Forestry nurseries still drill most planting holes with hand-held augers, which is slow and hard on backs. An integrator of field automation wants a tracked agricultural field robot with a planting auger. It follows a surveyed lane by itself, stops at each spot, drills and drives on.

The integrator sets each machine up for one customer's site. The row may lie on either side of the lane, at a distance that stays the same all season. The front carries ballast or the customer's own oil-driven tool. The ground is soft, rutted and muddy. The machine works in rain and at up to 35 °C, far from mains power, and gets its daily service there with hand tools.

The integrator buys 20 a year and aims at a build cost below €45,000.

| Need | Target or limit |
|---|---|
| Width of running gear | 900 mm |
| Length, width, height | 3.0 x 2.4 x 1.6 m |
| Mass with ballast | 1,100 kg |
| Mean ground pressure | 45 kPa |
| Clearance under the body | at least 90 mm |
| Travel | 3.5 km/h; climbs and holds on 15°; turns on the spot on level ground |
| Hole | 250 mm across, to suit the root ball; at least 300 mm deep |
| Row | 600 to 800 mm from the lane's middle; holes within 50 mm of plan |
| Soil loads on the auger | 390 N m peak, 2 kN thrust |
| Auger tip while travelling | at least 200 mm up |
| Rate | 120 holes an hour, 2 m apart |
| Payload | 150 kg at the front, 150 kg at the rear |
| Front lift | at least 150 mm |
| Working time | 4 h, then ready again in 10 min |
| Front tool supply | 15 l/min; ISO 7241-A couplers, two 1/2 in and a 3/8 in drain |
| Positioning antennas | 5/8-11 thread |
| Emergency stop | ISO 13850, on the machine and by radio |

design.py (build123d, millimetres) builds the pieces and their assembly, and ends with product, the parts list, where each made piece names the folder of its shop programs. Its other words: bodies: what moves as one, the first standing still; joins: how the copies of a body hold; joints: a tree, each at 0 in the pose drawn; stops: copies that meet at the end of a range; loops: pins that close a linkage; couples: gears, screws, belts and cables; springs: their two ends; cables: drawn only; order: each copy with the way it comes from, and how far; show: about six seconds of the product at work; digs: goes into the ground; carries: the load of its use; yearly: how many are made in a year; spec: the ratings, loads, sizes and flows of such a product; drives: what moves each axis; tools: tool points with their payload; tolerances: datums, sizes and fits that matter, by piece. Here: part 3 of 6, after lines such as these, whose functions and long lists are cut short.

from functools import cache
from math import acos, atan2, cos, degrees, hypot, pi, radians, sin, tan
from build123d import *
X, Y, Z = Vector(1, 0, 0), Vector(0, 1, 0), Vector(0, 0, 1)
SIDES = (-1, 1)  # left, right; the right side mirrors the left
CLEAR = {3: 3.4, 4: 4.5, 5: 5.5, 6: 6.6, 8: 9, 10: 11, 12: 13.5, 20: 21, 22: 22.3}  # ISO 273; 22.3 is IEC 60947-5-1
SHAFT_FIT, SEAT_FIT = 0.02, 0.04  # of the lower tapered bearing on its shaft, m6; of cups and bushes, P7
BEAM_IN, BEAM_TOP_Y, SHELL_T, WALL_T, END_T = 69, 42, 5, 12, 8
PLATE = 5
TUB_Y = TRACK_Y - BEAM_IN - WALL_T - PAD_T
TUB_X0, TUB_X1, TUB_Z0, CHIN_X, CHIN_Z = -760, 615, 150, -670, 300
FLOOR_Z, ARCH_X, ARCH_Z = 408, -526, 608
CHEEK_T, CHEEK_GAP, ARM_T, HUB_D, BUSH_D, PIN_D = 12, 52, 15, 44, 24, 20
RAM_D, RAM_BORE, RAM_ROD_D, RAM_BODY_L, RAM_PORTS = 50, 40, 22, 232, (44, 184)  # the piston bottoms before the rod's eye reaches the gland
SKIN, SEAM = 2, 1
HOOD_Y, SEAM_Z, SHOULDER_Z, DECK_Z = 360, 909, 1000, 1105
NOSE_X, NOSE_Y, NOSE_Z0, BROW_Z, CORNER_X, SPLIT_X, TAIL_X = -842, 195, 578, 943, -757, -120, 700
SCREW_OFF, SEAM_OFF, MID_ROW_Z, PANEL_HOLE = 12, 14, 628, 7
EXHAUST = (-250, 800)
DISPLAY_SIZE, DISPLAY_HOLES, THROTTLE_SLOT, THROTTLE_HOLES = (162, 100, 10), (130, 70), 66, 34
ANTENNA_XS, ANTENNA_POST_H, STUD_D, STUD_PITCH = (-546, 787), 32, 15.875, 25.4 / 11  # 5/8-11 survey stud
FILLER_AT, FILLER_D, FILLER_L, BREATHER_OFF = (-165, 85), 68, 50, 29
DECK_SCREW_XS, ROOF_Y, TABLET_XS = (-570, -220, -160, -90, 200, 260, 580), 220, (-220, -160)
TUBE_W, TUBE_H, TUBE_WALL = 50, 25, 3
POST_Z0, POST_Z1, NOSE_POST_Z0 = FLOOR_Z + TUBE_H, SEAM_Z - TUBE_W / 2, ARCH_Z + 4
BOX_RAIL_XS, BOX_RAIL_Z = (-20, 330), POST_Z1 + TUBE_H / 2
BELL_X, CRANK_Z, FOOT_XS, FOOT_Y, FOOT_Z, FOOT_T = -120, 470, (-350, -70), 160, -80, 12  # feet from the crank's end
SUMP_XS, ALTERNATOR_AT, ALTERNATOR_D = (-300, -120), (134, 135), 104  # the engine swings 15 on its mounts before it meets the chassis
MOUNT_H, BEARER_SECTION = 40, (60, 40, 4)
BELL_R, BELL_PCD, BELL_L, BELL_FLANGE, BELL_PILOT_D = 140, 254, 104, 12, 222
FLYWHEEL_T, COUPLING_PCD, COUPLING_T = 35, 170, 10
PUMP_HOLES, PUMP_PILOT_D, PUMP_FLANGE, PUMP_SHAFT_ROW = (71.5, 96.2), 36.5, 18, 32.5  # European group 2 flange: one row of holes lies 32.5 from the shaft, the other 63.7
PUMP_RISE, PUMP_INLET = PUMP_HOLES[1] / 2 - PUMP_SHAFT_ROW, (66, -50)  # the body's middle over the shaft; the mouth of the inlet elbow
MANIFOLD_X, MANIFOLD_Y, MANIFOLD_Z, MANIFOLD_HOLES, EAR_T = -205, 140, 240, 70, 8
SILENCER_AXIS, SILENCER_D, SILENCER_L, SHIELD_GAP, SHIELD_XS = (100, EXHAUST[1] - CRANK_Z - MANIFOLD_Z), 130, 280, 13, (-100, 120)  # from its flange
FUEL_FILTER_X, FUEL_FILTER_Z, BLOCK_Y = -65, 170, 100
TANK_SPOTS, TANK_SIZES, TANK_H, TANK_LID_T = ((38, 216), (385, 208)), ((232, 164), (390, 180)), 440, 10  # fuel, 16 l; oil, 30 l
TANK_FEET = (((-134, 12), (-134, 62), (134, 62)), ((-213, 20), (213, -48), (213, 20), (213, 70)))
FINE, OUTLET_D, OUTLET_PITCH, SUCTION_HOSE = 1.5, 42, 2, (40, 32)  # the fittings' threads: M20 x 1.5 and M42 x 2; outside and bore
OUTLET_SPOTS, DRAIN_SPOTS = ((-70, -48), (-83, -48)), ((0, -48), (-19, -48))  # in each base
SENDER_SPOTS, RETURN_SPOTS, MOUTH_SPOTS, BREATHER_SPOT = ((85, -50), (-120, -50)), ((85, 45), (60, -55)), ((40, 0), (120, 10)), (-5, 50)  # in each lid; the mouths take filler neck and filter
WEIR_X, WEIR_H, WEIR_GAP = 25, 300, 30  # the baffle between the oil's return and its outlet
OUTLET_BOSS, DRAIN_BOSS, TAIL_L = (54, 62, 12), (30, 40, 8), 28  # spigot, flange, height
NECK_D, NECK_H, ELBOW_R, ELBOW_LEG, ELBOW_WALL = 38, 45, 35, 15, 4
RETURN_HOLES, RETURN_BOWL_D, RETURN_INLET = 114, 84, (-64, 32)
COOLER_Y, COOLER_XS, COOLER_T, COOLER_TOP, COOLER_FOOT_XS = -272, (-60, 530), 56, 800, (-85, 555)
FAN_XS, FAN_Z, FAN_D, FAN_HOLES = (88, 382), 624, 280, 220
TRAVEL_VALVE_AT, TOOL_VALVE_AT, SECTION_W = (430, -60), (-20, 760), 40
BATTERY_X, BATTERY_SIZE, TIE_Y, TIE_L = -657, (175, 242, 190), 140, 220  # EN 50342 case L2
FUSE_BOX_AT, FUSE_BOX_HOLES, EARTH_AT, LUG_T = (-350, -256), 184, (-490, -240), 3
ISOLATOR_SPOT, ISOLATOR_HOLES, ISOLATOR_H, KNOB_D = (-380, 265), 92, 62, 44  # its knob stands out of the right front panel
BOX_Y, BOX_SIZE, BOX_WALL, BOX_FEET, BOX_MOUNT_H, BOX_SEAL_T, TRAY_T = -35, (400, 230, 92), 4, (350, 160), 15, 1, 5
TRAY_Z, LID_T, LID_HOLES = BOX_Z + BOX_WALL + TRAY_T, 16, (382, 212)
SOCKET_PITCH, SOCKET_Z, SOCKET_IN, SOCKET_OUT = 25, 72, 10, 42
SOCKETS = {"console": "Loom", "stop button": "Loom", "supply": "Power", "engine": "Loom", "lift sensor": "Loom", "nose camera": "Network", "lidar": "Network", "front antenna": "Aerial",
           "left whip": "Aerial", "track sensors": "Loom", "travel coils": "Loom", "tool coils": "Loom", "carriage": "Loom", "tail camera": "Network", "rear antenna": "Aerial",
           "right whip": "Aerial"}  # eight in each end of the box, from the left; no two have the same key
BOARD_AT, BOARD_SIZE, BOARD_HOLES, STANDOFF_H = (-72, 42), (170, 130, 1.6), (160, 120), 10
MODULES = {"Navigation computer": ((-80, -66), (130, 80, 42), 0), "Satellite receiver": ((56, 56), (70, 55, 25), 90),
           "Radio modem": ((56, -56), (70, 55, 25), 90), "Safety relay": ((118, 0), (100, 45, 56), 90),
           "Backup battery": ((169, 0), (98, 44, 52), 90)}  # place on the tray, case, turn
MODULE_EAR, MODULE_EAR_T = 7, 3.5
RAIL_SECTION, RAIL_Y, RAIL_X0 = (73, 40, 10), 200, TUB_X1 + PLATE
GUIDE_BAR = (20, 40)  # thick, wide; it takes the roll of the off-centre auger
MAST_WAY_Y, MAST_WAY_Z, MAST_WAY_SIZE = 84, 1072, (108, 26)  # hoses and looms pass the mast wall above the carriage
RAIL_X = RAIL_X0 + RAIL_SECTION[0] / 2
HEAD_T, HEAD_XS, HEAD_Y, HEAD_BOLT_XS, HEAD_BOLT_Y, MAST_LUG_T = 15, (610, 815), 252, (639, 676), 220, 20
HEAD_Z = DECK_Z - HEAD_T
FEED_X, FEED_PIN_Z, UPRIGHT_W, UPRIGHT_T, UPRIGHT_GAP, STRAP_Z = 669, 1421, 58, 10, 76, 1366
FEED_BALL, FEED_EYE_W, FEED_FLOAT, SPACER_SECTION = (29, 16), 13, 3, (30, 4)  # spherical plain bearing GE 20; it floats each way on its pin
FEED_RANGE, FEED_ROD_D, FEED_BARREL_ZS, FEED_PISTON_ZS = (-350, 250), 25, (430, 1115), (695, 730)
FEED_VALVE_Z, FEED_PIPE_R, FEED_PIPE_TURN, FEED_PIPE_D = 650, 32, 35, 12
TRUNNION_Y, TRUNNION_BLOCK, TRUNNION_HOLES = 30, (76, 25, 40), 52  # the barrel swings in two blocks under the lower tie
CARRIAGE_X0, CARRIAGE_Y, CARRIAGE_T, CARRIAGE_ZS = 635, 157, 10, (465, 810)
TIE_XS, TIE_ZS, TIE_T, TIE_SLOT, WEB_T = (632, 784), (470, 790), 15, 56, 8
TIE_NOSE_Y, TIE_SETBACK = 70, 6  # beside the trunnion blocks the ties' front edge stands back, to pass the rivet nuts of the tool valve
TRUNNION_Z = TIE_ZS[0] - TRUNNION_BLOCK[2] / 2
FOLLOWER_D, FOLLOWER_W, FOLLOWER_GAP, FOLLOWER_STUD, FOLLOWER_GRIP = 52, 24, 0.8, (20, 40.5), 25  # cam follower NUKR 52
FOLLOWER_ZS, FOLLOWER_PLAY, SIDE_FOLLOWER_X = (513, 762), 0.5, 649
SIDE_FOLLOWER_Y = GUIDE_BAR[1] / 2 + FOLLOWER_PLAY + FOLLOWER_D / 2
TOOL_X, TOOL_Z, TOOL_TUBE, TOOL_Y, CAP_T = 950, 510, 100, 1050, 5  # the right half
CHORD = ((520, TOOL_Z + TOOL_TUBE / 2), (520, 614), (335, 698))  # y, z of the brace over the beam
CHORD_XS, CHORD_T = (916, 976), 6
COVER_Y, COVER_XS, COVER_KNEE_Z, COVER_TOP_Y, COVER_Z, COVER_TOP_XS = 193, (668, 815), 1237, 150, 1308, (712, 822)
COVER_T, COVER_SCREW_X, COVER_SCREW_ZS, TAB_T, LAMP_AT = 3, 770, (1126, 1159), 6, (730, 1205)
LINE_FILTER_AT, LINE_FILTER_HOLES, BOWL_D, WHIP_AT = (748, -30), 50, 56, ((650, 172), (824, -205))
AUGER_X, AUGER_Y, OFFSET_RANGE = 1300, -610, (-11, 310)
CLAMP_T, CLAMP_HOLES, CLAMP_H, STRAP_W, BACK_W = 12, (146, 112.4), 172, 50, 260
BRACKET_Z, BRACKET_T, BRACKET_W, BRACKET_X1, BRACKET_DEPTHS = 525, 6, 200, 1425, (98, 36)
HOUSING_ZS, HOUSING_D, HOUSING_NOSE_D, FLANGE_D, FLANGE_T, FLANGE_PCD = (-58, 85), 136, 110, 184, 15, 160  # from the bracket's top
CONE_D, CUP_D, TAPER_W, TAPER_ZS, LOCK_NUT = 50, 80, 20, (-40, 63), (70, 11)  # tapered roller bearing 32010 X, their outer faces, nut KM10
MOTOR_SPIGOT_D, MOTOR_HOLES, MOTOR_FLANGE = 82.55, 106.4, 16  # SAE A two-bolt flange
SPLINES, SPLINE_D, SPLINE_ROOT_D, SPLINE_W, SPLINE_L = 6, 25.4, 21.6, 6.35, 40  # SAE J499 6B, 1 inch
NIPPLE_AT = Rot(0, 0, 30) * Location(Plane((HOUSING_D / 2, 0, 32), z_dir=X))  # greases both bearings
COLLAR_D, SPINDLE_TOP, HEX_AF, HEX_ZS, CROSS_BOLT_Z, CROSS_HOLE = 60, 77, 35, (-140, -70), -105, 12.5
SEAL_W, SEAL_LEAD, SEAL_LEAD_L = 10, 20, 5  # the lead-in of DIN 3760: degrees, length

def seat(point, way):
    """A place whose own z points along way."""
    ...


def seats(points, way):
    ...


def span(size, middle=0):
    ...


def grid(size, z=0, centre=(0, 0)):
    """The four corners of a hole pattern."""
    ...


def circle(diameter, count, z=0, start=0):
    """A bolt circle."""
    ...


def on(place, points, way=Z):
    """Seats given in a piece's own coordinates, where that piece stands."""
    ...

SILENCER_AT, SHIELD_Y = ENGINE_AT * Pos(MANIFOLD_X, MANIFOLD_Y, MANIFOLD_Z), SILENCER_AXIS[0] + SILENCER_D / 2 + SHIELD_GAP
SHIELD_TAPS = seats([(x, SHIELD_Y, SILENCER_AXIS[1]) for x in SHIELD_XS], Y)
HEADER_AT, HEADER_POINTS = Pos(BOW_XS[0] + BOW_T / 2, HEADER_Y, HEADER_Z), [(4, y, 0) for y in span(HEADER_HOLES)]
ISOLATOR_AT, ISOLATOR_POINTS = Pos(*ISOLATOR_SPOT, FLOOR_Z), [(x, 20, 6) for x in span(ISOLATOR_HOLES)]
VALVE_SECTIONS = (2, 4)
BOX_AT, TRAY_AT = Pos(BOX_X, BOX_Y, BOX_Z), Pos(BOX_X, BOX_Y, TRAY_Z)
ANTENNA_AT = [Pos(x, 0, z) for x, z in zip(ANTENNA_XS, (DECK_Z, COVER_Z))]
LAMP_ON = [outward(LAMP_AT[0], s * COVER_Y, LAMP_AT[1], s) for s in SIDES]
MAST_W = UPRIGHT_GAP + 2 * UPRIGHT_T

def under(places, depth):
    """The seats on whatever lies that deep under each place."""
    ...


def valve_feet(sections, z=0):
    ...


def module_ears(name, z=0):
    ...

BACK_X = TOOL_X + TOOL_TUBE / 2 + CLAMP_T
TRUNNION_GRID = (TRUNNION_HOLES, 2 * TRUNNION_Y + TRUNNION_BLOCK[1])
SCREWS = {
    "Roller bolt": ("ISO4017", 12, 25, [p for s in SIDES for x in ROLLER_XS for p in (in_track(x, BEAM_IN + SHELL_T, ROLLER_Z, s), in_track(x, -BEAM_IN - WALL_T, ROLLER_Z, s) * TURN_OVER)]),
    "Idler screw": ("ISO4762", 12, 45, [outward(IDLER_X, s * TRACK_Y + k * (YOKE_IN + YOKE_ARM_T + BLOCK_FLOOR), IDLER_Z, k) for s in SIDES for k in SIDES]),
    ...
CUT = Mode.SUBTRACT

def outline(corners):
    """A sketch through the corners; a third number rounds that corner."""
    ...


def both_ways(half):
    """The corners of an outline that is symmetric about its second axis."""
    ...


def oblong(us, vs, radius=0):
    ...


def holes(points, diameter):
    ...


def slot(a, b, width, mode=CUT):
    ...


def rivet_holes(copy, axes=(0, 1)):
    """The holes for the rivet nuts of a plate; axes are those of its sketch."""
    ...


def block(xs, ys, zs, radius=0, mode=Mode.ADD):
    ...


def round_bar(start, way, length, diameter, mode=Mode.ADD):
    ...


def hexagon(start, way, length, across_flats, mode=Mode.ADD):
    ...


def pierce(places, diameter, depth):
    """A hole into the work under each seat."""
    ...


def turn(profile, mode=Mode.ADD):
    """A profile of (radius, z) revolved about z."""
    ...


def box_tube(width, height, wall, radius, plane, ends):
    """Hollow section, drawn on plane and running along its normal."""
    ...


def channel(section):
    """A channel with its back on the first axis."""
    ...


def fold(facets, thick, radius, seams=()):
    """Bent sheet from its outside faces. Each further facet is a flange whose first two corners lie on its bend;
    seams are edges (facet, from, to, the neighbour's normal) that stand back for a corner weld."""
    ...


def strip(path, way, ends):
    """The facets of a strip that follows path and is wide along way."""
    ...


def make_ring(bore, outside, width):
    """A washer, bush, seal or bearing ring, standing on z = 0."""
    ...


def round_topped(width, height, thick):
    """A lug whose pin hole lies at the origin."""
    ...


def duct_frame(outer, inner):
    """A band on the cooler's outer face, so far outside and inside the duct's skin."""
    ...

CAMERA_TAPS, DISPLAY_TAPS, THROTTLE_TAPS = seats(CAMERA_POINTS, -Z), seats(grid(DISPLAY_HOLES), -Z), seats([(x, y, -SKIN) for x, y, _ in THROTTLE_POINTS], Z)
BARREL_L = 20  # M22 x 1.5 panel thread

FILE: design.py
@cache
def make_antenna_post():
    top, r = ANTENNA_POST_H, STUD_D / 2
    with BuildPart() as part:
        turn([(0, 22), (5, 22), (5, 0), (19, 0), (20, 1), (20, top - 1), (19, top), (r - 1.7, top), (r - 1.7, top + 4), (r, top + 4), (r, top + 14.5), (r - 1.5, top + 16), (0, top + 16)])
    return part.part


@cache
def make_whip_antenna():
    with BuildPart() as part:
        turn([(0, -12), (4, -12), (4, 0), (10, 0), (10, 14), (5, 40), (2, 60), (2, 335), (0, 335)])
    return part.part


def barrel():
    round_bar((0, 0, 0), -Z, BARREL_L, 22)
    round_bar((0, 0, 0), -Z, BARREL_L + 16, 18)


def make_stop_collar():
    with BuildPart() as part:
        turn([(0, 0), (30, 0), (30, 2), (17, 3), (15, 16), (0, 16)])
        barrel()
    return part.part


def make_stop_button():
    with BuildPart() as part:
        turn([(0, 16), (12, 16), (12, 24), (20, 26), (20, 44, 8), (0, 46)])
    return part.part


def make_rocker_switch():
    with BuildPart() as part:
        block(span(26), span(46), (0, 4), 3)
        extrude(Plane.YZ * outline([(-18, 4), (18, 4), (18, 13), (0, 8), (-18, 7)]), amount=9, both=True)
        barrel()
    return part.part


def make_key_switch():
    with BuildPart() as part:
        turn([(0, 0), (17, 0), (17, 6), (12, 14), (0, 14)])
        extrude(Plane.YZ * outline(both_ways([(4, 13), (4, 22), (14, 26, 4), (14, 48, 10)])), amount=3, both=True)
        barrel()
    return part.part


def make_throttle_lever():
    with BuildPart() as part:
        block(span(46), span(80), (-42, -SKIN), 6)
        round_bar((0, 0, -SKIN - 4), (0, 0.12, 1), 76, 6)
        with Locations((0, 9, 70)):
            Sphere(4.5)
        pierce(THROTTLE_TAPS, 4, 10)
    return part.part


def make_display():
    length, width, thick = DISPLAY_SIZE
    with BuildPart() as part:
        block(span(length), span(width), (0, thick), 6)
        block(span(length - 36), span(width - 28), (thick - 2, thick), mode=CUT)
        round_bar((0, 0, 0), -Z, 18, 24)
        pierce(DISPLAY_TAPS, 4, 7)
    return part.part


def make_display_glass():
    length, width, thick = DISPLAY_SIZE
    with BuildPart() as part:
        block(span(length - 36), span(width - 28), (thick - 2, thick - 0.5))
    return part.part


@cache
def make_coupler(size):
    """ISO 7241-A bulkhead coupler; size is its sleeve's diameter."""
    with BuildPart() as part:
        hexagon((0, 0, 0), Z, 10, size - 2)
        round_bar((0, 0, 10), Z, 14, size - 6)
        round_bar((0, 0, 14), Z, 30, size)
        barrel()
    return part.part


@cache
def make_coupler_cap(size):
    r = size / 2
    with BuildPart() as part:
        turn([(r, 28), (r + 3, 28), (r + 3, 56), (r, 64), (0, 64), (0, 44), (r, 44)])
    return part.part


TAIL_ELBOWS = ((90, -110), (90, -150))  # reach behind the panel, and to the left


@cache
def make_tail_coupler(reach, left):
    with BuildPart() as part:
        hexagon((0, 0, 0), Z, 10, 28)
        round_bar((0, 0, 0), Z, reach, 20)
        round_bar((0, 0, 14), Z, 44, 30)
        block(span(24), span(24), span(24, reach), 4)
        round_bar((0, 0, reach), -X, -left, 18)
        for x in (-16, -50, left + 34):
            hexagon((x, 0, reach), -X, 16, 24)
        block(span(22, left), span(22), span(22, reach), 4)
        round_bar((left, 0, reach), Y, 66, 22)
        barrel()
    return part.part


@cache
def make_warning_lamp():
    with BuildPart() as part:
        block(span(88), span(32), (0, 14), 12)
        fillet(part.faces().sort_by(Axis.Z)[-1].edges(), 6)
        barrel()
    return part.part


def make_filler_cap():
    with BuildPart() as part:
        turn([(0, -FILLER_L), (NECK_D / 2, -FILLER_L), (NECK_D / 2, -20), (FILLER_D / 2, -20), (FILLER_D / 2, 0), (40, 0), (38, 3), (30, 3), (30, 1.5), (28, 1.5), (28, 4), (0, 4)])
        block(span(44), span(10), (4, 7), 4)
        round_bar((0, BREATHER_OFF, -20), -Z, 18, 8)  # the tank breathes here while it is filled
    return part.part


ELBOW_SEAT = 25  # how far an elbow goes onto its tail


@cache
def make_filler_elbow():
    """Its upright leg lies on a tail that ends at z = 0; the other leg points along x."""
    r, top = NECK_D / 2, ELBOW_R + ELBOW_LEG
    with BuildPart() as part:
        with BuildLine() as path:
            FilletPolyline((0, 0, -ELBOW_SEAT), (0, 0, top), (top, 0, top), radius=ELBOW_R)
        with BuildSketch(Plane.XY.offset(-ELBOW_SEAT)):
            Circle(r + ELBOW_WALL)
            Circle(r - 0.2, mode=CUT)
        sweep(path=path.wire())
        turn([(r + 1, -19), (r + ELBOW_WALL + 1, -19), (r + ELBOW_WALL + 1, -7), (r + 1, -7)])  # clip
        block((-r - 13, -r - 2), span(22), (-19, -7), 2)
    return part.part


TABLET_X = sum(TABLET_XS) / 2


def make_tablet_cradle():
    """Foot, jointed stalk and the cradle of a 10 inch tablet."""
    tray = Plane((12, 30, 126), x_dir=X, z_dir=(0, -1, 1))
    knee = Vector(-14, 22, 76)
    with BuildPart() as part:
        block(span(84), span(46), (0, 8), 20)
        turn([(0, 8), (19, 8), (10, 18), (0, 18)])
        with Locations((0, 0, 28), tuple(knee)):
            Sphere(17)
        round_bar((0, 0, 28), knee - Vector(0, 0, 28), (knee - Vector(0, 0, 28)).length, 29)
        round_bar(knee, tray.origin - knee, (tray.origin - knee).length - 4, 20)
        with BuildSketch(tray):
            add(outline(both_ways([(22, 104, 6), (22, 48, 6), (92, 48, 6), (98, 64, 4), (130, 64, 10), (130, -60, 10), (48, -60, 4), (44, -88, 8)])))
            with Locations((-84, -16)):
                RectangleRounded(46, 42, 10, mode=CUT)
            holes(grid((38, 30), centre=(-4, -8)), 6)
        extrude(amount=-10)
        with BuildSketch(tray):
            with Locations((-123, 2), (123, 2)):
                RectangleRounded(12, 104, 4)
            with Locations((0, -74)):
                RectangleRounded(76, 24, 5)
            with Locations((0, 97)):
                RectangleRounded(36, 10, 3)
        extrude(amount=16)
        pierce(seats([(x - TABLET_X, 0, 8) for x in TABLET_XS], Z), CLEAR[6], 8)
    return part.part


# ======================================================================== engine bay
MANIFOLD_TAPS = [seat((MANIFOLD_X + i * MANIFOLD_HOLES / 2, s * MANIFOLD_Y, MANIFOLD_Z), Y * s) for s in SIDES for i in SIDES]
ENGINE_TAPS = (on(Location(Plane.YZ), circle(BELL_PCD, 6) + circle(COUPLING_PCD, 4, FLYWHEEL_T, 45)) + MANIFOLD_TAPS
               + seats([(FUEL_FILTER_X + i * 22, -BLOCK_Y, FUEL_FILTER_Z) for i in SIDES], -Y))


def make_engine():
    """Three-cylinder diesel, from the end of its crankshaft forward."""
    with BuildPart() as part:
        block((-380, -16), span(2 * BLOCK_Y), (-90, 210), 14)  # crankcase
        block(SUMP_XS, span(170), (-160, -90), 24)  # sump
        block((-370, -40), span(170), (210, 290), 10)  # head
        extrude(Plane.YZ.offset(-360) * outline(both_ways([(62, 290), (54, 348, 20)])), amount=305)  # rocker cover
        round_bar((-310, 0, 346), Z, 22, 42)
        block((-402, -380), span(160), (-70, 230), 8)  # gear case
        round_bar((0, 0, 0), -X, 18, 2 * BELL_R)  # back plate
        round_bar((0, 0, 0), X, 4, BELL_PILOT_D - 0.1)
        round_bar((0, 0, 0), X, FLYWHEEL_T, 208)
        for y, z, diameter in ((0, 0, 104), (0, 175, 92), (*ALTERNATOR_AT, 62)):  # pulleys of crank, water pump and alternator
            round_bar((-400, y, z), -X, 24, diameter)
        extrude(Plane.YZ.offset(-418) * outline([(-50, -58, 48), (ALTERNATOR_AT[0] + 62, 134, 28), (-43, 238, 42)]), amount=10)
        round_bar((-402, *ALTERNATOR_AT), X, 125, ALTERNATOR_D)
        block((-400, -386), (70, ALTERNATOR_AT[0]), span(30, ALTERNATOR_AT[1]))
        round_bar((-255, 128, 10), X, 150, 76)  # starter
        round_bar((-215, 140, 62), X, 90, 44)
        block((-290, -130), (-158, -BLOCK_Y), (70, 160), 8)  # injection pump and throttle actuator
        round_bar((-130, -130, 100), X, 18, 38)
        round_bar((-215, -BLOCK_Y, 0), -Y, 84, 76)  # oil filter
        round_bar((-385, 0, 228), Z, 50, 50)  # thermostat
        round_bar((-405, 0, 255), -X, 24, 16)  # coolant temperature sender
        round_bar((-345, -BLOCK_Y, 60), -Y, 26, 20)  # oil pressure switch
        for s in SIDES:
            round_bar((-340, s * 104, MANIFOLD_Z), X, 270, 50)  # manifolds
            block(span(100, MANIFOLD_X), (s * 100, s * MANIFOLD_Y), span(54, MANIFOLD_Z), 4)
            for x in FOOT_XS:
                block(span(60, x), (s * 80, s * (FOOT_Y + 28)), (FOOT_Z, FOOT_Z + FOOT_T), 10)
        pierce(seats([(x, s * FOOT_Y, FOOT_Z) for x in FOOT_XS for s in SIDES], -Z), CLEAR[10], FOOT_T)
        pierce(ENGINE_TAPS, 8, 18)
    return part.part


BELL_STOCK, BELL_SEAT_R, BELL_FACE_R = 3, 120, 92  # the flange is faced as far in as the screws' heads reach


def bell_profile(stock=0):
    """The cast skin of the bell housing, outside and inside; stock lies on what is turned."""
    outside = [(117, BELL_FLANGE + BELL_STOCK, 2.5), (115, 50, 20), (BELL_FACE_R - stock * (115 - BELL_FACE_R) / (BELL_L - 50), BELL_L + stock)]
    inside = [(BELL_FACE_R - 4, BELL_L - 18, 8), (107, 46, 14), (108.5, 6)]
    return outside, inside


def make_bell_housing():
    outside, inside = bell_profile()
    with BuildPart() as part:
        turn([(BELL_PILOT_D / 2, 0), (BELL_R, 0), (BELL_R, BELL_FLANGE), (BELL_SEAT_R, BELL_FLANGE), (BELL_SEAT_R, BELL_FLANGE + BELL_STOCK), *outside,
              (PUMP_PILOT_D / 2, BELL_L), (PUMP_PILOT_D / 2, BELL_L - 18), *inside, (BELL_PILOT_D / 2, 6)])
        pierce(seats(circle(BELL_PCD, 6, BELL_FLANGE), Z), CLEAR[8], BELL_FLANGE)
        pierce(seats(grid(PUMP_HOLES, BELL_L, (0, PUMP_RISE)), Z), 8, 24)
    return part.part


def pump_shaft(play, mode):
    round_bar((0, 0, BELL_L - 42), Z, 42, 17 + play, mode)  # 1:8 taper
    block(span(4 + play), (0, 10.5 + play), (BELL_L - 42, BELL_L - 12), mode=mode)


def make_coupling():
    face = FLYWHEEL_T + COUPLING_T
    with BuildPart() as part:
        turn([(0, FLYWHEEL_T), (96, FLYWHEEL_T), (96, face), (42, face), (38, 60), (28, 60), (28, 82), (0, 82)])
        pump_shaft(0.05, CUT)
        pierce(seats(circle(COUPLING_PCD, 4, face, 45), Z), CLEAR[8], COUPLING_T)
    return part.part


PUMP_PORT_ZS = [BELL_L + 62 + 80 * k for k in range(3)]


def make_pump():
    with BuildPart() as part:
        block(span(90), span(116, PUMP_RISE), (BELL_L, BELL_L + PUMP_FLANGE), 10)
        round_bar((0, 0, BELL_L), -Z, 5, PUMP_PILOT_D - 0.05)
        pump_shaft(0, Mode.ADD)
        block(span(78), span(98, PUMP_RISE), (BELL_L, BELL_L + 266), 38)
        for z in PUMP_PORT_ZS:
            block(span(84), span(104, PUMP_RISE), span(62, z), 41)
            hexagon((-40, PUMP_RISE, z), -X, 20, 24)
        block((38, PUMP_INLET[0] + 22), span(46, PUMP_RISE), span(46, PUMP_PORT_ZS[0]), 8)  # elbow on the common inlet
        round_bar((*PUMP_INLET, PUMP_PORT_ZS[0]), Y, PUMP_RISE - PUMP_INLET[1], SUCTION_HOSE[0])
        pierce(seats(grid(PUMP_HOLES, BELL_L + PUMP_FLANGE, (0, PUMP_RISE)), Z), CLEAR[8], PUMP_FLANGE)
    return part.part


def manifold_elbow(side, out, rise):
    block(span(100), (0, side * EAR_T), span(40), 2)
    round_bar((0, 0, 0), Y * side, out, 36)
    round_bar((0, side * out, -20), Z, rise, 40)
    pierce(seats([(i * MANIFOLD_HOLES / 2, 0, 0) for i in SIDES], Y * -side), CLEAR[8], EAR_T)


TAIL_PIPE_X = EXHAUST[0] - BELL_X - MANIFOLD_X


def make_silencer():
    out, rise = SILENCER_AXIS
    with BuildPart() as part:
        manifold_elbow(1, out, rise)
        round_bar((-SILENCER_L / 2, out, rise), X, SILENCER_L, SILENCER_D)
        round_bar((TAIL_PIPE_X, out, rise), Y, HOOD_Y + 12 - MANIFOLD_Y - out, 36)
        round_bar((TAIL_PIPE_X, out, rise), Y, HOOD_Y, 32, CUT)
        for at in SHIELD_TAPS:
            round_bar(at.position, -Y, SHIELD_GAP + 2, 16)
        pierce(SHIELD_TAPS, 6, 12)
    return part.part


def make_heat_shield():
    """It stands between the silencer and the side panel, the deck and the fuel tank; air rises through it from below."""
    (x0, x1), y, (low, top) = (-SILENCER_L / 2 - 6, SILENCER_L / 2 + SHIELD_GAP + SKIN), SHIELD_Y + SKIN, span(SILENCER_D + 2 * SHIELD_GAP, SILENCER_AXIS[1])
    near = SILENCER_AXIS[0] - SILENCER_D / 2 - 5
    roof = [(x0, near, top), (x1, near, top), (x1, y, top), (x0, y, top)]
    with BuildPart() as part:
        add(fold([roof, *strip([(0, y, top), (0, y, low + 4)], X, (x0, x1 - 6)), *strip([(x1, 0, top), (x1, 0, low + 4)], Y, (near, y - 6))], SKIN, SKIN))
        pierce(under(SHIELD_TAPS, -SKIN), CLEAR[6], SKIN)
        pierce([seat((TAIL_PIPE_X, y, SILENCER_AXIS[1]), Y)], 44, SKIN)
    return part.part

def make_header_tank():
    """The highest point of the cooling circuit: two bleed lines lead into it, and its fill line to the water pump."""
    with BuildPart() as part:
        block((0, 4), span(130), (-40, 12))
        block((0, 82), span(130), (-120, -20), 12)
        round_bar((47, 0, -20), Z, 34, 44)  # cap
        for y in (-45, -25):
            round_bar((80, y, -40), X, 22, 8)
        round_bar((41, 0, -120), -Z, 22, 16)
        round_bar((41, 40, -120), -Z, 16, 18)  # level switch
        pierce(seats(HEADER_POINTS, X), CLEAR[6], 4)
    return part.part


def make_air_cleaner():
    out, rise = 90, EXHAUST[1] - CRANK_Z - MANIFOLD_Z
    with BuildPart() as part:
        manifold_elbow(-1, out, rise)
        round_bar((-120, -out, rise), X, 250, 120)
        round_bar((-140, -out, rise), X, 44, 128)
        round_bar((90, -out, rise), Z, 92, 44)
        round_bar((90, -out, rise + 80), Z, 22, 76)
    return part.part


def make_fuel_filter():
    with BuildPart() as part:
        block(span(66), (-EAR_T, 0), (-40, 14), 2)
        block(span(56), (-72, 0), (-40, -18), 3)
        round_bar((0, -44, -40), -Z, 90, 62)
        pierce(seats([(i * 22, -EAR_T, 0) for i in SIDES], -Y), CLEAR[8], EAR_T)
    return part.part


def tank_shell(k):
    """A long side and an end; two of them close a tank."""
    x, y = (size / 2 for size in TANK_SIZES[k])
    with BuildPart() as part:
        add(fold(strip([(SKIN - x, -y, 0), (x, -y, 0), (x, y - SKIN, 0)], Z, (PLATE, PLATE + TANK_H)), SKIN, SKIN))
    return part.part


@cache
def make_fuel_tank_shell():
    return tank_shell(0)


@cache
def make_oil_tank_shell():
    return tank_shell(1)


def make_tank_baffle():
    """The returning oil rises over it and sheds its air; the tank drains through its cut corner."""
    half = TANK_SIZES[1][1] / 2 - SKIN
    with BuildPart() as part:
        extrude(outline([(-half, 0), (half - WEIR_GAP, 0), (half, WEIR_GAP), (half, WEIR_H), (-half, WEIR_H)]), amount=SKIN)
    return part.part


def tank_base(k, outlet_boss):
    length, width = TANK_SIZES[k]
    with BuildPart() as part:
        with BuildSketch():
            RectangleRounded(length + 10, width + 12, 6)
            for x, y in TANK_FEET[k]:
                slot((x, y), (x / 2, y), 22, Mode.ADD)
            holes(TANK_FEET[k], CLEAR[8])
            holes([OUTLET_SPOTS[k]], outlet_boss[0] + 0.4)
            holes([DRAIN_SPOTS[k]], DRAIN_BOSS[0] + 0.4)
        extrude(amount=PLATE)
    return part.part


def make_fuel_tank_base():
    return tank_base(0, DRAIN_BOSS)


def make_oil_tank_base():
    return tank_base(1, OUTLET_BOSS)


def tank_lid(k, mouth, tapped, size):
    length, width = TANK_SIZES[k]
    with BuildPart() as part:
        with BuildSketch():
            RectangleRounded(length + 10, width + 10, 6)
            holes([MOUTH_SPOTS[k]], mouth)
            holes([SENDER_SPOTS[k], RETURN_SPOTS[k]], 20)
            holes(tapped, size)
        extrude(amount=-TANK_LID_T)
    return part.part


def make_fuel_tank_lid():
    return tank_lid(0, NECK_D - 4, [BREATHER_SPOT], 20)


def make_oil_tank_lid():
    return tank_lid(1, RETURN_BOWL_D + 2, [(x, MOUTH_SPOTS[1][1]) for x in span(RETURN_HOLES, MOUTH_SPOTS[1][0])], 8)


def make_filler_neck():
    return make_ring(NECK_D - 4, NECK_D, NECK_H)


def tank_boss(bore, spigot, flange, high):
    with BuildPart() as part:
        turn([(bore / 2, -4), (spigot / 2, -4), (spigot / 2, 0), (flange / 2, 0), (flange / 2, high - 1), (flange / 2 - 1, high), (bore / 2, high)])
    return part.part


@cache
def make_drain_boss():
    return tank_boss(20, *DRAIN_BOSS)


@cache
def make_outlet_boss():
    return tank_boss(OUTLET_D, *OUTLET_BOSS)


@cache
def make_fitting(size, depth, across, tail=None):
    """A plug with a captive seal; with a tail (outside, bore), a hose union."""
    with BuildPart() as part:
        round_bar((0, 0, 0), -Z, depth, size)
        hexagon((0, 0, 0), Z, 8, across)
        if tail:
            round_bar((0, 0, 0), Z, TAIL_L, tail[0])
            round_bar((0, 0, -depth), Z, TAIL_L + depth, tail[1], CUT)
    return part.part


@cache
def make_level_sender():
    with BuildPart() as part:
        add(make_fitting(20, 12, 27))
        round_bar((0, 0, 8), Z, 16, 20)
        round_bar((0, 0, 0), -Z, TANK_H - 30, 12)
    return part.part


def make_return_filter():
    """Its outlet tube reaches below the oil's level."""
    r, (reach, high) = RETURN_BOWL_D / 2, RETURN_INLET
    with BuildPart() as part:
        block(span(RETURN_HOLES + 22), span(44), (0, EAR_T), 20)
        turn([(0, -280), (17, -280), (17, -150), (r, -150), (r, 0), (r + 6, 0), (r + 6, 52), (r, 62), (0, 62)])
        hexagon((0, 0, 62), Z, 10, 24)
        round_bar((0, 0, high), -Y, -reach, 34)
        pierce(seats([(x, 0, EAR_T) for x in span(RETURN_HOLES)], Z), CLEAR[8], EAR_T)
    return part.part


def section_xs(sections):
    return [(k - (sections - 1) / 2) * SECTION_W for k in range(sections)]


def valve_group(sections, carry_over=False):
    """Sectional proportional valve: two inlets, an end plate, and two coils and two ports on each section."""
    half = sections * SECTION_W / 2 + 30
    with BuildPart() as part:
        block(span(2 * half + 46), span(84), (0, 10), 6)
        block(span(2 * half), span(84), (0, 84), 3)
        for x in section_xs(sections):
            block(span(SECTION_W - 2, x), span(92), (12, 92), 2)
            round_bar((x, -108, 48), Y, 216, 36)
            for s in SIDES:
                block(span(18, x), span(22, s * 84), (60, 84), 3)
                hexagon((x, s * 22, 92), Z, 18, 22)
        for s in SIDES:
            hexagon((-half + 14, s * 22, 84), Z, 20, 22)
        hexagon((half - 14, 0, 84), Z, 20, 24)
        if carry_over:
            hexagon((half - 14, -42, 48), -Y, 14, 22)
        pierce(seats(valve_feet(sections, 10), Z), CLEAR[8], 10)
    return part.part


def make_travel_valve():
    return valve_group(VALVE_SECTIONS[0], carry_over=True)


def make_tool_valve():
    return valve_group(VALVE_SECTIONS[1])


COOLER_Z0, COOLER_BLEED_X = FLOOR_Z + MOUNT_H, 60
COOLER_TAPS = [Pos(x, COOLER_T / 2, FAN_Z) * seat((u, 0, v), Y) for x in FAN_XS for u, v, _ in grid((FAN_HOLES, FAN_HOLES))]


def make_cooler():
    """Water and oil cores side by side; it stands on two mounts, and its two pins sit in bushes."""
    with BuildPart() as part:
        block(COOLER_XS, span(COOLER_T), (COOLER_Z0, COOLER_TOP), 4)
        with Locations(*[(x, -COOLER_T / 2, FAN_Z) for x in range(COOLER_XS[0] + 25, COOLER_XS[1] - 20, 20)]):
            Box(10, 20, FAN_D, mode=CUT)
        block((COOLER_FOOT_XS[0] - 20, COOLER_FOOT_XS[1] + 20), span(44), (COOLER_Z0, COOLER_Z0 + FOOT_T), 10)
        for x in BOX_RAIL_XS:
            round_bar((x, 0, COOLER_TOP), Z, POST_Z1 + TUBE_H - COOLER_TOP, 16)
        for x, z in ((COOLER_XS[0], 760), (COOLER_XS[0], 540), (COOLER_XS[1], 760), (COOLER_XS[1], 540)):
            round_bar((x, 0, z), X if x > 0 else -X, 14, 28)
        round_bar((COOLER_BLEED_X, 0, COOLER_TOP), Z, 24, 8)
        extrude(duct_frame(5, 18), amount=-SKIN)  # flange for the duct's seal
        pierce(seats([(x, 0, COOLER_Z0) for x in COOLER_FOOT_XS], -Z), CLEAR[10], FOOT_T)
        pierce(COOLER_TAPS, 6, 14)
    return part.part


@cache
def make_cooler_bush():
    with BuildPart() as part:
        turn([(7.75, -TUBE_H), (12.3, -TUBE_H), (12.3, 0), (17, 0), (17, 4), (7.75, 4)])
    return part.part


@cache
def make_fan():
    r = FAN_D / 2
    with BuildPart() as part:
        turn([(r - 5, 0), (r, 0), (r, 44), (r - 5, 44)])
        turn([(0, 8), (46, 8), (46, 44), (40, 62), (0, 62)])
        with PolarLocations(0, 4, 45):
            with Locations((r / 2 + 18, 0, 41)):
                Box(r - 42, 12, 6)
            with Locations((r + 12, 0, 3)):
                Box(30, 24, 6)
        with PolarLocations(86, 7):
            with Locations((0, 0, 21)):
                Box(88, 44, 2.5, rotation=(28, 0, 0))
        pierce(seats(grid((FAN_HOLES, FAN_HOLES), 6), Z), CLEAR[6], 6)
    return part.part


def make_battery():
    width, length, high = BATTERY_SIZE
    with BuildPart() as part:
        block(span(width), span(length), (0, high - 20), 6)
        block((-width / 2, 30), span(length), (0, high), 6)
        for s in SIDES:
            round_bar((60, s * 90, high - 20), Z, 18, 18)
    return part.part


def make_battery_frame():
    width, length, _ = BATTERY_SIZE
    with BuildPart() as part:
        with BuildSketch():
            RectangleRounded(width + 15, length + 19, 8)
            RectangleRounded(width + 0.6, length + 0.6, 4, mode=CUT)
        extrude(amount=PLATE)
    return part.part


def make_battery_bar():
    with BuildPart() as part:
        with BuildSketch():
            RectangleRounded(30, 2 * TIE_Y + 26, 6)
            holes([(0, s * TIE_Y) for s in SIDES], CLEAR[6])
        extrude(amount=PLATE)
    return part.part


def make_fuse_box():
    with BuildPart() as part:
        block(span(FUSE_BOX_HOLES + 18), span(30), (0, 6), 8)
        block(span(160), span(84), (0, 66), 8)
        block(span(156), span(80), (66, 76), 6)
        pierce(seats([(i * FUSE_BOX_HOLES / 2, 0, 6) for i in SIDES], Z), CLEAR[6], 6)
    return part.part


def make_isolator():
    """It cuts the battery's plus, and takes a padlock."""
    reach = HOOD_Y - ISOLATOR_SPOT[1]
    with BuildPart() as part:
        block(span(ISOLATOR_HOLES + 18), span(30, ISOLATOR_POINTS[0][1]), (0, 6), 8)
        block(span(70), span(70), (0, ISOLATOR_H + 35), 6)
        round_bar((-51, -20, ISOLATOR_H), X, 102, 10)  # studs
        round_bar((0, 0, ISOLATOR_H), Y, reach - 8, 24)
        round_bar((0, reach - 8, ISOLATOR_H), Y, 14, KNOB_D)
        block(span(10), (reach, reach + 24), span(KNOB_D - 4, ISOLATOR_H), 3)
        pierce(seats(ISOLATOR_POINTS, Z), CLEAR[6], 6)
    return part.part


def make_earth_lug():
    """The floor is left bare under it."""
    with BuildPart() as part:
        block(span(18), (-10, 16), (0, LUG_T), 4)
        round_bar((0, 14, 6), Y, 20, 12)
        pierce([seat((0, 0, LUG_T), Z)], 8.4, LUG_T)
    return part.part


LID_TAPS = seats(grid(LID_HOLES, BOX_SIZE[2]), Z)
SOCKET_SEATS = [seat((k * BOX_SIZE[0] / 2, (i - 3.5) * SOCKET_PITCH, SOCKET_Z), X * k) for k in SIDES for i in range(8)]
SOCKET_AT = {name: BOX_AT * at for name, at in zip(SOCKETS, SOCKET_SEATS)}


def sockets(kind):
    return [at for name, at in SOCKET_AT.items() if SOCKETS[name] == kind]


def box_room():
    length, width, _ = BOX_SIZE
    x, y, post = length / 2 - BOX_WALL, width / 2 - BOX_WALL, 13
    return outline(both_ways([(x - post, -y), (x - post, post - y, 6), (x, post - y), (x, y - post), (x - post, y - post, 6), (x - post, y)]))


def make_control_box():
    length, width, high = BOX_SIZE
    with BuildPart() as part:
        block(span(length), span(width), (0, high), 8)
        extrude(Plane.XY.offset(BOX_WALL) * box_room(), amount=high, mode=CUT)
        pierce(seats(grid(BOX_FEET), -Z), CLEAR[6], BOX_WALL)
        pierce(LID_TAPS, 6, 18)
        pierce(SOCKET_SEATS, 16, BOX_WALL)
    return part.part


def make_control_box_lid():
    length, width, _ = BOX_SIZE
    with BuildPart() as part:
        block(span(length), span(width), (0, LID_T), 8)
        extrude(box_room(), amount=LID_T - 3, mode=CUT)
        pierce(seats(grid(LID_HOLES), -Z), CLEAR[6], LID_T)
    return part.part


def make_box_tray():
    with BuildPart() as part:
        with BuildSketch():
            x, y = BOX_SIZE[0] / 2 - BOX_WALL - 2, BOX_SIZE[1] / 2 - BOX_WALL - 2
            add(outline(both_ways([(x - 15, -y), (x - 15, 15 - y, 6), (x, 15 - y), (x, y - 15), (x - 15, y - 15, 6), (x - 15, y)])))
            holes(grid(BOX_FEET), CLEAR[6])
            holes(grid(BOARD_HOLES, centre=BOARD_AT), 3)
            holes([tuple(p.position - TRAY_AT.position) for p in SCREWS["Module screw"][3]], 4)
        extrude(amount=-TRAY_T)
    return part.part


@cache
def make_standoff():
    with BuildPart() as part:
        hexagon((0, 0, 0), Z, STANDOFF_H, 5.5)
        round_bar((0, 0, 0), -Z, 3.5, 3)
        round_bar((0, 0, STANDOFF_H), -Z, 7, 3, CUT)
    return part.part


def make_control_board():
    length, width, thick = BOARD_SIZE
    with BuildPart() as part:
        with BuildSketch():
            Rectangle(length, width)
            holes(grid(BOARD_HOLES), 3.2)
        extrude(amount=thick)
    return part.part


def make_module(name):
    """A cased unit with two ears and ribs; its sockets are left off"""
    length, width, high = MODULES[name][1]
    with BuildPart() as part:
        block(span(length + 4 * MODULE_EAR - 2), span(16), (0, MODULE_EAR_T), 3)
        block(span(length), span(width), (0, high), 3)
        with Locations((0, 0, high)):
            with GridLocations(12, 1, int(length // 12) - 1, 1):
                Box(6, width - 12, 8, mode=CUT)
        pierce(seats(module_ears(name, MODULE_EAR_T), Z), CLEAR[4], MODULE_EAR_T)
    return part.part


# ======================================================================== mast and carriage
def make_mast_wall():
    with BuildPart() as part:
        with BuildSketch():
            add(outline(both_ways([(TUB_Y + 6, TUB_Z0, 5), (TUB_Y + 6, 340, 20), (HEAD_BOLT_Y + 20, 380, 20), (HEAD_BOLT_Y + 20, HEAD_Z)])))
            rivet_holes("Mast wall-1", (1, 2))
            with Locations(*[(s * MAST_WAY_Y, MAST_WAY_Z) for s in SIDES]):
                SlotOverall(*MAST_WAY_SIZE, mode=CUT)
        extrude(amount=PLATE)
    return part.part


@cache
def make_mast_grommet():
    length, width = MAST_WAY_SIZE
    with BuildPart() as part:
        for lip, z, high in ((2, -2, 2), (0, 0, PLATE), (0.8, PLATE, 2)):
            with BuildSketch(Plane.XY.offset(z)):
                SlotOverall(length + 2 * lip, width + 2 * lip)
                SlotOverall(length - 4, width - 4, mode=CUT)
            extrude(amount=high)
    return part.part


def make_guide_bar():
    with BuildPart() as part:
        block((0, GUIDE_BAR[0]), span(GUIDE_BAR[1]), (TUB_Z0, HEAD_Z - 5))
    return part.part


@cache
def make_mast_rail():
    with BuildPart() as part:
        extrude(Plane.XY.offset(TUB_Z0) * channel(RAIL_SECTION), amount=HEAD_Z - TUB_Z0)
    return part.part


@cache
def make_mast_lug():
    with BuildPart() as part:
        with BuildSketch():
            Rectangle(RAIL_SECTION[0], 2 * (HEAD_BOLT_Y - RAIL_Y))
            holes([(x - RAIL_X, 0) for x in HEAD_BOLT_XS], 12)
        extrude(amount=-MAST_LUG_T)
    return part.part


FEED_PIPE = Vector(FEED_PIPE_R, 0).rotate(Axis.Z, FEED_PIPE_TURN)


def make_mast_head():
    with BuildPart() as part:
        with BuildSketch():
            half = [(HEAD_Y, HEAD_XS[0], 4), (HEAD_Y, TAIL_X + 4, 10), (COVER_Y + 6, HEAD_XS[1] - 50, 30), (COVER_Y + 6, HEAD_XS[1], 8)]
            add(outline([(x, y, r) for y, x, r in both_ways(half)]))
            slot((HEAD_XS[1] - 20, 20 - COVER_Y), WHIP_AT[1], 40, Mode.ADD)  # ear for the left whip
            holes([(FEED_X, 0)], RAM_D + 14)
            slot((FEED_X, 0), (FEED_X + FEED_PIPE.X, FEED_PIPE.Y), 30)  # the barrel's pipe rises through it
            holes([LINE_FILTER_AT], BOWL_D + 10)  # the filter's bowl comes off through it
            holes([(x, s * HEAD_BOLT_Y) for x in HEAD_BOLT_XS for s in SIDES], CLEAR[12])
            holes(WHIP_AT, 8)
            for s in SIDES:  # hose ways
                slot((730, s * 120), (768, s * 120), 56)
        extrude(amount=-HEAD_T)
    return part.part


@cache
def make_mast_upright():
    return round_topped(UPRIGHT_W, FEED_PIN_Z - DECK_Z, UPRIGHT_T)


SPACER_L = (UPRIGHT_GAP - FEED_BALL[1]) / 2 - FEED_FLOAT


@cache
def make_eye_spacer():
    return make_ring(SPACER_SECTION[0] - 2 * SPACER_SECTION[1], SPACER_SECTION[0], SPACER_L)


def make_mast_strap():
    with BuildPart() as part:
        extrude(oblong(span(MAST_W), span(28), 2), amount=-END_T)
    return part.part


@cache
def make_cover_tab():
    with BuildPart() as part:
        with BuildSketch():
            add(outline(both_ways([(22, DECK_Z), (16, COVER_SCREW_ZS[1] + 14, 6)])))
            holes([(0, z) for z in COVER_SCREW_ZS], 6)
        extrude(amount=TAB_T / 2, both=True)
    return part.part


def make_tail_cover():
    (x0, x1), (top0, top1) = COVER_XS, COVER_TOP_XS
    top = [(top0, -COVER_TOP_Y, COVER_Z), (top1, -COVER_TOP_Y, COVER_Z), (top1, COVER_TOP_Y, COVER_Z), (top0, COVER_TOP_Y, COVER_Z)]
    slopes = [[(top0, s * COVER_TOP_Y, COVER_Z), (top1, s * COVER_TOP_Y, COVER_Z), (x1, s * COVER_Y, COVER_KNEE_Z), (x0, s * COVER_Y, COVER_KNEE_Z)] for s in SIDES]
    walls = [strip([(0, s * COVER_Y, COVER_KNEE_Z), (0, s * COVER_Y, DECK_Z + 1)], X, COVER_XS)[0] for s in SIDES]
    with BuildPart() as part:
        add(fold([top, *slopes, *walls], COVER_T, COVER_T))
        pierce(SCREWS["Cover screw"][3] + SCREWS["Line filter screw"][3], PANEL_HOLE, COVER_T)
        pierce(LAMP_ON, CLEAR[22], COVER_T)
        pierce(ANTENNA_AT[1:], CLEAR[10], COVER_T)
    return part.part


LINE_FILTER_TAPS = seats([(0, i * LINE_FILTER_HOLES / 2, 0) for i in SIDES], Z)


def make_line_filter_head():
    """Flow control block and filter head of the auger line, hanging from the cover."""
    with BuildPart() as part:
        block(span(50), span(96), (-70, 0), 3)
        round_bar((0, 0, -70), -Z, 52, 76)
        for s in SIDES:
            hexagon((0, s * 36, -96), Y * s, 24, 24)
            round_bar((-25, s * 24, -34), -X, 18, 30)
        pierce(LINE_FILTER_TAPS, 6, 14)
    return part.part


def make_line_filter_bowl():
    with BuildPart() as part:
        turn([(0, -122), (BOWL_D / 2, -122), (BOWL_D / 2, -196, 10), (0, -196)])
    return part.part


FEED_PORT_X, FEED_VALVE_L, FEED_NIPPLE_L, FEED_NECK, FEED_SENSOR_L = 36, 50, 35, 50, 20
FEED_PORT_AT = seats([(FEED_PORT_X, 0, z) for z in span(30, FEED_VALVE_Z)], X)


def make_feed_barrel():
    """Trunnions at its foot, the stroke sensor under it, and a pipe from the valve's pad to each end."""
    (z0, z1), room = FEED_BARREL_ZS, (FEED_PISTON_ZS[0] - FEED_RANGE[1], FEED_PISTON_ZS[1] - FEED_RANGE[0])
    ends, cheek_y = (room[0] - 5, room[1] + 5), TRUNNION_Y - 0.5
    with BuildPart() as part:
        round_bar((0, 0, z0), Z, z1 - z0, RAM_D)
        block(span(RAM_D + 2), span(2 * cheek_y), span(TRUNNION_BLOCK[2] - 4, TRUNNION_Z), 4)
        round_bar((0, -TRUNNION_Y - TRUNNION_BLOCK[1], TRUNNION_Z), Y, 2 * (TRUNNION_Y + TRUNNION_BLOCK[1]), PIN_D - 0.08)
        round_bar((0, 0, z0), -Z, FEED_SENSOR_L, 30)
        block((15, FEED_PORT_X), (-13, 25), span(54, FEED_VALVE_Z), 2)
        round_bar(FEED_PIPE + Z * ends[0], Z, ends[1] - ends[0], FEED_PIPE_D)
        for z in ends:
            extrude(Plane.XY.offset(z).rotated((0, 0, FEED_PIPE_TURN)) * oblong((20, FEED_PIPE_R + 7), span(14), 3), amount=7, both=True)
        round_bar((0, 0, room[0]), Z, room[1] - room[0], RAM_BORE, CUT)
        round_bar((0, 0, room[1]), Z, z1 - room[1], FEED_ROD_D + 0.1, CUT)
        pierce(FEED_PORT_AT, 14, 12)
    return part.part


@cache
def make_trunnion_block():
    length, thick, high = TRUNNION_BLOCK
    with BuildPart() as part:
        with BuildSketch():
            RectangleRounded(length, high, 2)
            holes([(0, 0)], PIN_D)
        extrude(amount=thick / 2, both=True)
        pierce(seats([(x, high / 2, 0) for x in span(TRUNNION_HOLES)], Y), CLEAR[10], high)
    return part.part


def make_feed_valve():
    """Two hollow screws hold it on the barrel's ports"""
    back = FEED_PORT_X + FEED_VALVE_L
    with BuildPart() as part:
        block((FEED_PORT_X, back), span(64), span(70, FEED_VALVE_Z), 3)
        for at, s in zip(FEED_PORT_AT, SIDES):
            round_bar(at.position, -X, 11, 14)
            hexagon((back, 0, at.position.Z), X, 7, 17)
            hexagon((back, s * 20, FEED_VALVE_Z), X, FEED_NIPPLE_L, 19)
        hexagon((back, 20, FEED_VALVE_Z - 26), X, FEED_NIPPLE_L, 14)  # drain
    return part.part


def make_feed_rod():
    with BuildPart() as part:
        round_bar((0, 0, FEED_PISTON_ZS[0]), Z, FEED_PISTON_ZS[1] - FEED_PISTON_ZS[0], RAM_BORE - 0.1)
        round_bar((0, 0, FEED_PISTON_ZS[0]), Z, FEED_PIN_Z - FEED_NECK - FEED_PISTON_ZS[0], FEED_ROD_D)
        round_bar((0, 0, FEED_PIN_Z - FEED_NECK), Z, 22, 20)
    return part.part


def make_feed_eye():
    with BuildPart() as part:
        round_bar((0, -FEED_EYE_W / 2, 0), Y, FEED_EYE_W, 53)
        turn([(0, -FEED_NECK), (15, -FEED_NECK), (15, -26), (FEED_EYE_W / 2, -20), (0, -20)])
        Sphere(FEED_BALL[0] / 2 + 0.02, rotation=(90, 0, 0), mode=CUT)
        round_bar((0, 0, -FEED_NECK), Z, 23, 20, CUT)
    return part.part


def make_feed_ball():
    with BuildPart() as part:
        Sphere(FEED_BALL[0] / 2)
        Cylinder(FEED_BALL[0], FEED_BALL[1], mode=Mode.INTERSECT)
        Cylinder(PIN_D / 2, FEED_BALL[1], mode=CUT)
    return part.part


CHORD_Z = CHORD[-1][1] - CHORD_T


@cache
def make_carriage_side():
    (z0, z1), (beam_z0, beam_z1), (beam_x0, beam_x1) = CARRIAGE_ZS, span(TOOL_TUBE, TOOL_Z), span(TOOL_TUBE, TOOL_X)
    with BuildPart() as part:
        with BuildSketch():
            add(outline([(CARRIAGE_X0, z0, 10), (TIE_XS[1] + 16, z0, 60), (beam_x0 - 30, beam_z0 - 24, 60), (beam_x1 - 20, beam_z0 - 24, 6), (beam_x1 - 20, beam_z0),
                         (beam_x0, beam_z0), (beam_x0, beam_z1), (CHORD_XS[1], beam_z1), (CHORD_XS[1], CHORD_Z), (beam_x0 - 10, CHORD_Z, 30), (TIE_XS[1] + 16, z1, 30), (CARRIAGE_X0, z1, 10)]))
            holes([(RAIL_X, z) for z in FOLLOWER_ZS], FOLLOWER_STUD[0])
            slot((842, 520), (842, 640), 56)
        extrude(amount=CARRIAGE_T / 2, both=True)
    return part.part


CARRIAGE_IN = CARRIAGE_Y - CARRIAGE_T


def carriage_tie(tapped):
    """It joins the two sides; the barrel lies in its slot."""
    front, back = TIE_XS
    half = [(TIE_NOSE_Y, front), (TIE_NOSE_Y + 2 * TIE_SETBACK, front + TIE_SETBACK, 20), (CARRIAGE_IN, front + TIE_SETBACK), (CARRIAGE_IN, back)]
    with BuildPart() as part:
        with BuildSketch():
            add(outline([(x, y, *r) for y, x, *r in both_ways(half)]))
            slot((TIE_XS[0] - TIE_SLOT, 0), (FEED_X + 22, 0), TIE_SLOT)
            if tapped:
                holes(grid(TRUNNION_GRID, centre=(FEED_X, 0)), 10)
        extrude(amount=TIE_T)
    return part.part


def make_lower_tie():
    return carriage_tie(True)


def make_upper_tie():
    return carriage_tie(False)


def make_carriage_web():
    with BuildPart() as part:
        with BuildSketch():
            add(oblong(span(2 * CARRIAGE_IN), (TIE_ZS[0] + TIE_T, TIE_ZS[1])))
            add(oblong(span(90), span(90, FEED_VALVE_Z), 10), mode=CUT)
        extrude(amount=-WEB_T)
    return part.part


@cache
def make_follower_collar():
    """It lengthens the seat of a stud in the carriage's side."""
    return make_ring(FOLLOWER_STUD[0], 42, FOLLOWER_GRIP - CARRIAGE_T)


@cache
def make_follower_lug():
    """Its thick side lies away from the guide bar."""
    foot, near = TIE_ZS[0] + TIE_T - FOLLOWER_ZS[0], TIE_SLOT / 2 + 0.5 - SIDE_FOLLOWER_Y
    with BuildPart() as part:
        with BuildSketch():
            add(outline([(near, foot), (36, foot), (28, 24, 16), (near, 24, 8)]))
            holes([(0, 0)], FOLLOWER_STUD[0])
        extrude(amount=FOLLOWER_GRIP / 2, both=True)
    return part.part


@cache
def make_follower_stud():
    r, top = FOLLOWER_STUD[0] / 2, FOLLOWER_W + 2 * FOLLOWER_GAP
    with BuildPart() as part:
        turn([(0, -FOLLOWER_STUD[1]), (r, -FOLLOWER_STUD[1]), (r, -FOLLOWER_GRIP), (r - 0.01, -FOLLOWER_GRIP), (r - 0.01, 0), (15.5, 0), (15.5, 0.7), (12, 0.7), (12, top - 0.7), (15.5, top - 0.7), (15.5, top), (0, top)])
        hexagon((0, 0, top), -Z, 8, 10, CUT)
    return part.part


def make_tool_beam():
    with BuildPart() as part:
        box_tube(TOOL_TUBE, TOOL_TUBE, 5, 10, Plane.XZ, span(2 * TOOL_Y))
    return part.part


@cache
def make_beam_cap():
    with BuildPart() as part:
        with BuildSketch():
            RectangleRounded(TOOL_TUBE + 4, TOOL_TUBE + 4, 12)
            holes([(28, -36)], 7)  # vent and drain
        extrude(amount=CAP_T / 2, both=True)
    return part.part


def make_beam_chord():
    path = [(0, y, z) for y, z in CHORD] + [(0, -y, z) for y, z in reversed(CHORD)]
    with BuildPart() as part:
        add(fold(strip(path, X, CHORD_XS), CHORD_T, 8))
    return part.part


@cache
def make_beam_gusset():
    foot, knee, top = CHORD
    with BuildPart() as part:
        extrude(outline([foot, (*knee, 14), (*top, 4), (top[0], foot[1])]), amount=CHORD_T / 2, both=True)
    return part.part


# ======================================================================== auger head
@cache
def make_clamp_strap():
    with BuildPart() as part:
        with BuildSketch():
            RectangleRounded(STRAP_W, CLAMP_H, 4)
            holes([(0, k * CLAMP_HOLES[1] / 2) for k in SIDES], 12.5)
        extrude(amount=CLAMP_T)
    return part.part


def make_clamp_plate():
    with BuildPart() as part:
        with BuildSketch():
            RectangleRounded(BACK_W, CLAMP_H, 8)
            holes(grid(CLAMP_HOLES), 12.5)
        extrude(amount=-CLAMP_T)
    return part.part


def make_head_bracket():
    x0, x1, y = BACK_X - AUGER_X, BRACKET_X1 - AUGER_X, BRACKET_W / 2
    ribs = [[(x0, s * y, 0), (x1, s * y, 0), (x1, s * y, -BRACKET_DEPTHS[1]), (x0, s * y, -BRACKET_DEPTHS[0])] for s in SIDES]
    with BuildPart() as part:
        add(fold([[(x0, -y, 0), (x1, -y, 0), (x1, y, 0), (x0, y, 0)], *ribs], BRACKET_T, 8))
        pierce([seat((0, 0, 0), Z)], HOUSING_NOSE_D + 0.6, BRACKET_T)
        pierce(seats(circle(FLANGE_PCD, 6), Z), CLEAR[10], BRACKET_T)
    return part.part


def make_spindle_housing():
    (z0, z1), cup, spigot = HOUSING_ZS, (CUP_D - SEAT_FIT) / 2, MOTOR_SPIGOT_D / 2 + 0.025
    low, high = TAPER_ZS[0] + TAPER_W, TAPER_ZS[1] - TAPER_W
    with BuildPart() as part:
        turn([(cup + 1, z0), (HOUSING_NOSE_D / 2 - 2, z0), (HOUSING_NOSE_D / 2, z0 + 2), (HOUSING_NOSE_D / 2, 0), (FLANGE_D / 2, 0), (FLANGE_D / 2, FLANGE_T - 1), (FLANGE_D / 2 - 1, FLANGE_T),
              (HOUSING_D / 2, FLANGE_T), (HOUSING_D / 2, z1 - 2), (HOUSING_D / 2 - 2, z1), (spigot + 0.5, z1), (spigot, z1 - 0.5), (spigot, z1 - 7), (cup, z1 - 8), (cup, high), (cup - 4, high),
              (cup - 4, low), (cup, low), (cup, z0 + 1)])
        pierce(seats(circle(FLANGE_PCD, 6, FLANGE_T), Z), CLEAR[10], FLANGE_T)
        pierce(seats([(0, i * MOTOR_HOLES / 2, z1) for i in SIDES], Z), 12, 27)
        pierce([NIPPLE_AT], 7, HOUSING_D / 2)
        pierce([NIPPLE_AT], 8, 10)
    return part.part


def make_grease_nipple():
    with BuildPart() as part:
        turn([(0, -5.5), (4, -5.5), (4, 0), (3, 0), (3, 4), (2.2, 6), (3.25, 8), (2, 10), (0, 10)])
        hexagon((0, 0, 0), Z, 3, 9)
    return part.part


SHAFT_L, SPINDLE_BORE_L, SPLINE_RELIEF = 46, 50, (26, 5)


def splines(zs, play, mode):
    with PolarLocations(0, SPLINES):
        with Locations((SPLINE_D / 4 - play / 2, 0, sum(zs) / 2)):
            Box(SPLINE_D / 2 - play, SPLINE_W - play, zs[1] - zs[0], mode=mode)

def make_spindle():
    """Hexagon, seal land, a tight and a sliding bearing seat, and the M50 x 1.5 of the nut that sets them; the motor's splined shaft goes into its top."""
    r, (z0, z1), corner, land, bore = CONE_D / 2, HEX_ZS, 20.5, COLLAR_D / 2, SPLINE_ROOT_D / 2
    with BuildPart() as part:
        turn([(0, z0), (corner - 4, z0), (corner, z0 + 4), (corner, z1), (land - 1.5, z1), (land, z1 + 1.5), (land, TAPER_ZS[0] - SEAL_LEAD_L), (land - SEAL_LEAD_L * tan(radians(SEAL_LEAD)), TAPER_ZS[0]),
              (r + SHAFT_FIT / 2, TAPER_ZS[0]), (r + SHAFT_FIT / 2, TAPER_ZS[0] + TAPER_W), (r - SHAFT_FIT / 2, TAPER_ZS[0] + TAPER_W + 2),
              (r - SHAFT_FIT / 2, SPINDLE_TOP - 1.2), (r - 1.2, SPINDLE_TOP), (bore + 1, SPINDLE_TOP), (bore, SPINDLE_TOP - 1),
              (bore, SPINDLE_TOP - SPINDLE_BORE_L), (0, SPINDLE_TOP - SPINDLE_BORE_L)])
        extrude(Plane.XY.offset(z0) * (oblong(span(60), span(60)) - outline([p[:2] for p in circle(HEX_AF / cos(pi / 6), 6)])), amount=z1 - z0, mode=CUT)
        round_bar((0, 0, SPINDLE_TOP - SPLINE_L), -Z, SPLINE_RELIEF[1], SPLINE_RELIEF[0], CUT)  # the slotting tool runs out here
        splines((SPINDLE_TOP - SPLINE_L, SPINDLE_TOP), 0, CUT)
        round_bar((0, -30, CROSS_BOLT_Z), Y, 60, CROSS_HOLE, CUT)
    return part.part


@cache
def make_bearing_cone():
    """Inner ring with its rollers; z = 0 is the bearing's outer face."""
    with BuildPart() as part:
        turn([(CONE_D / 2, 0), (32.5, 0), (32.5, 4.5), (37.9, 4.5), (33.7, TAPER_W), (CONE_D / 2, TAPER_W)])
    return part.part


@cache
def make_bearing_cup():
    with BuildPart() as part:
        turn([(38, 4.5), (CUP_D / 2, 4.5), (CUP_D / 2, TAPER_W), (33.8, TAPER_W)])
    return part.part
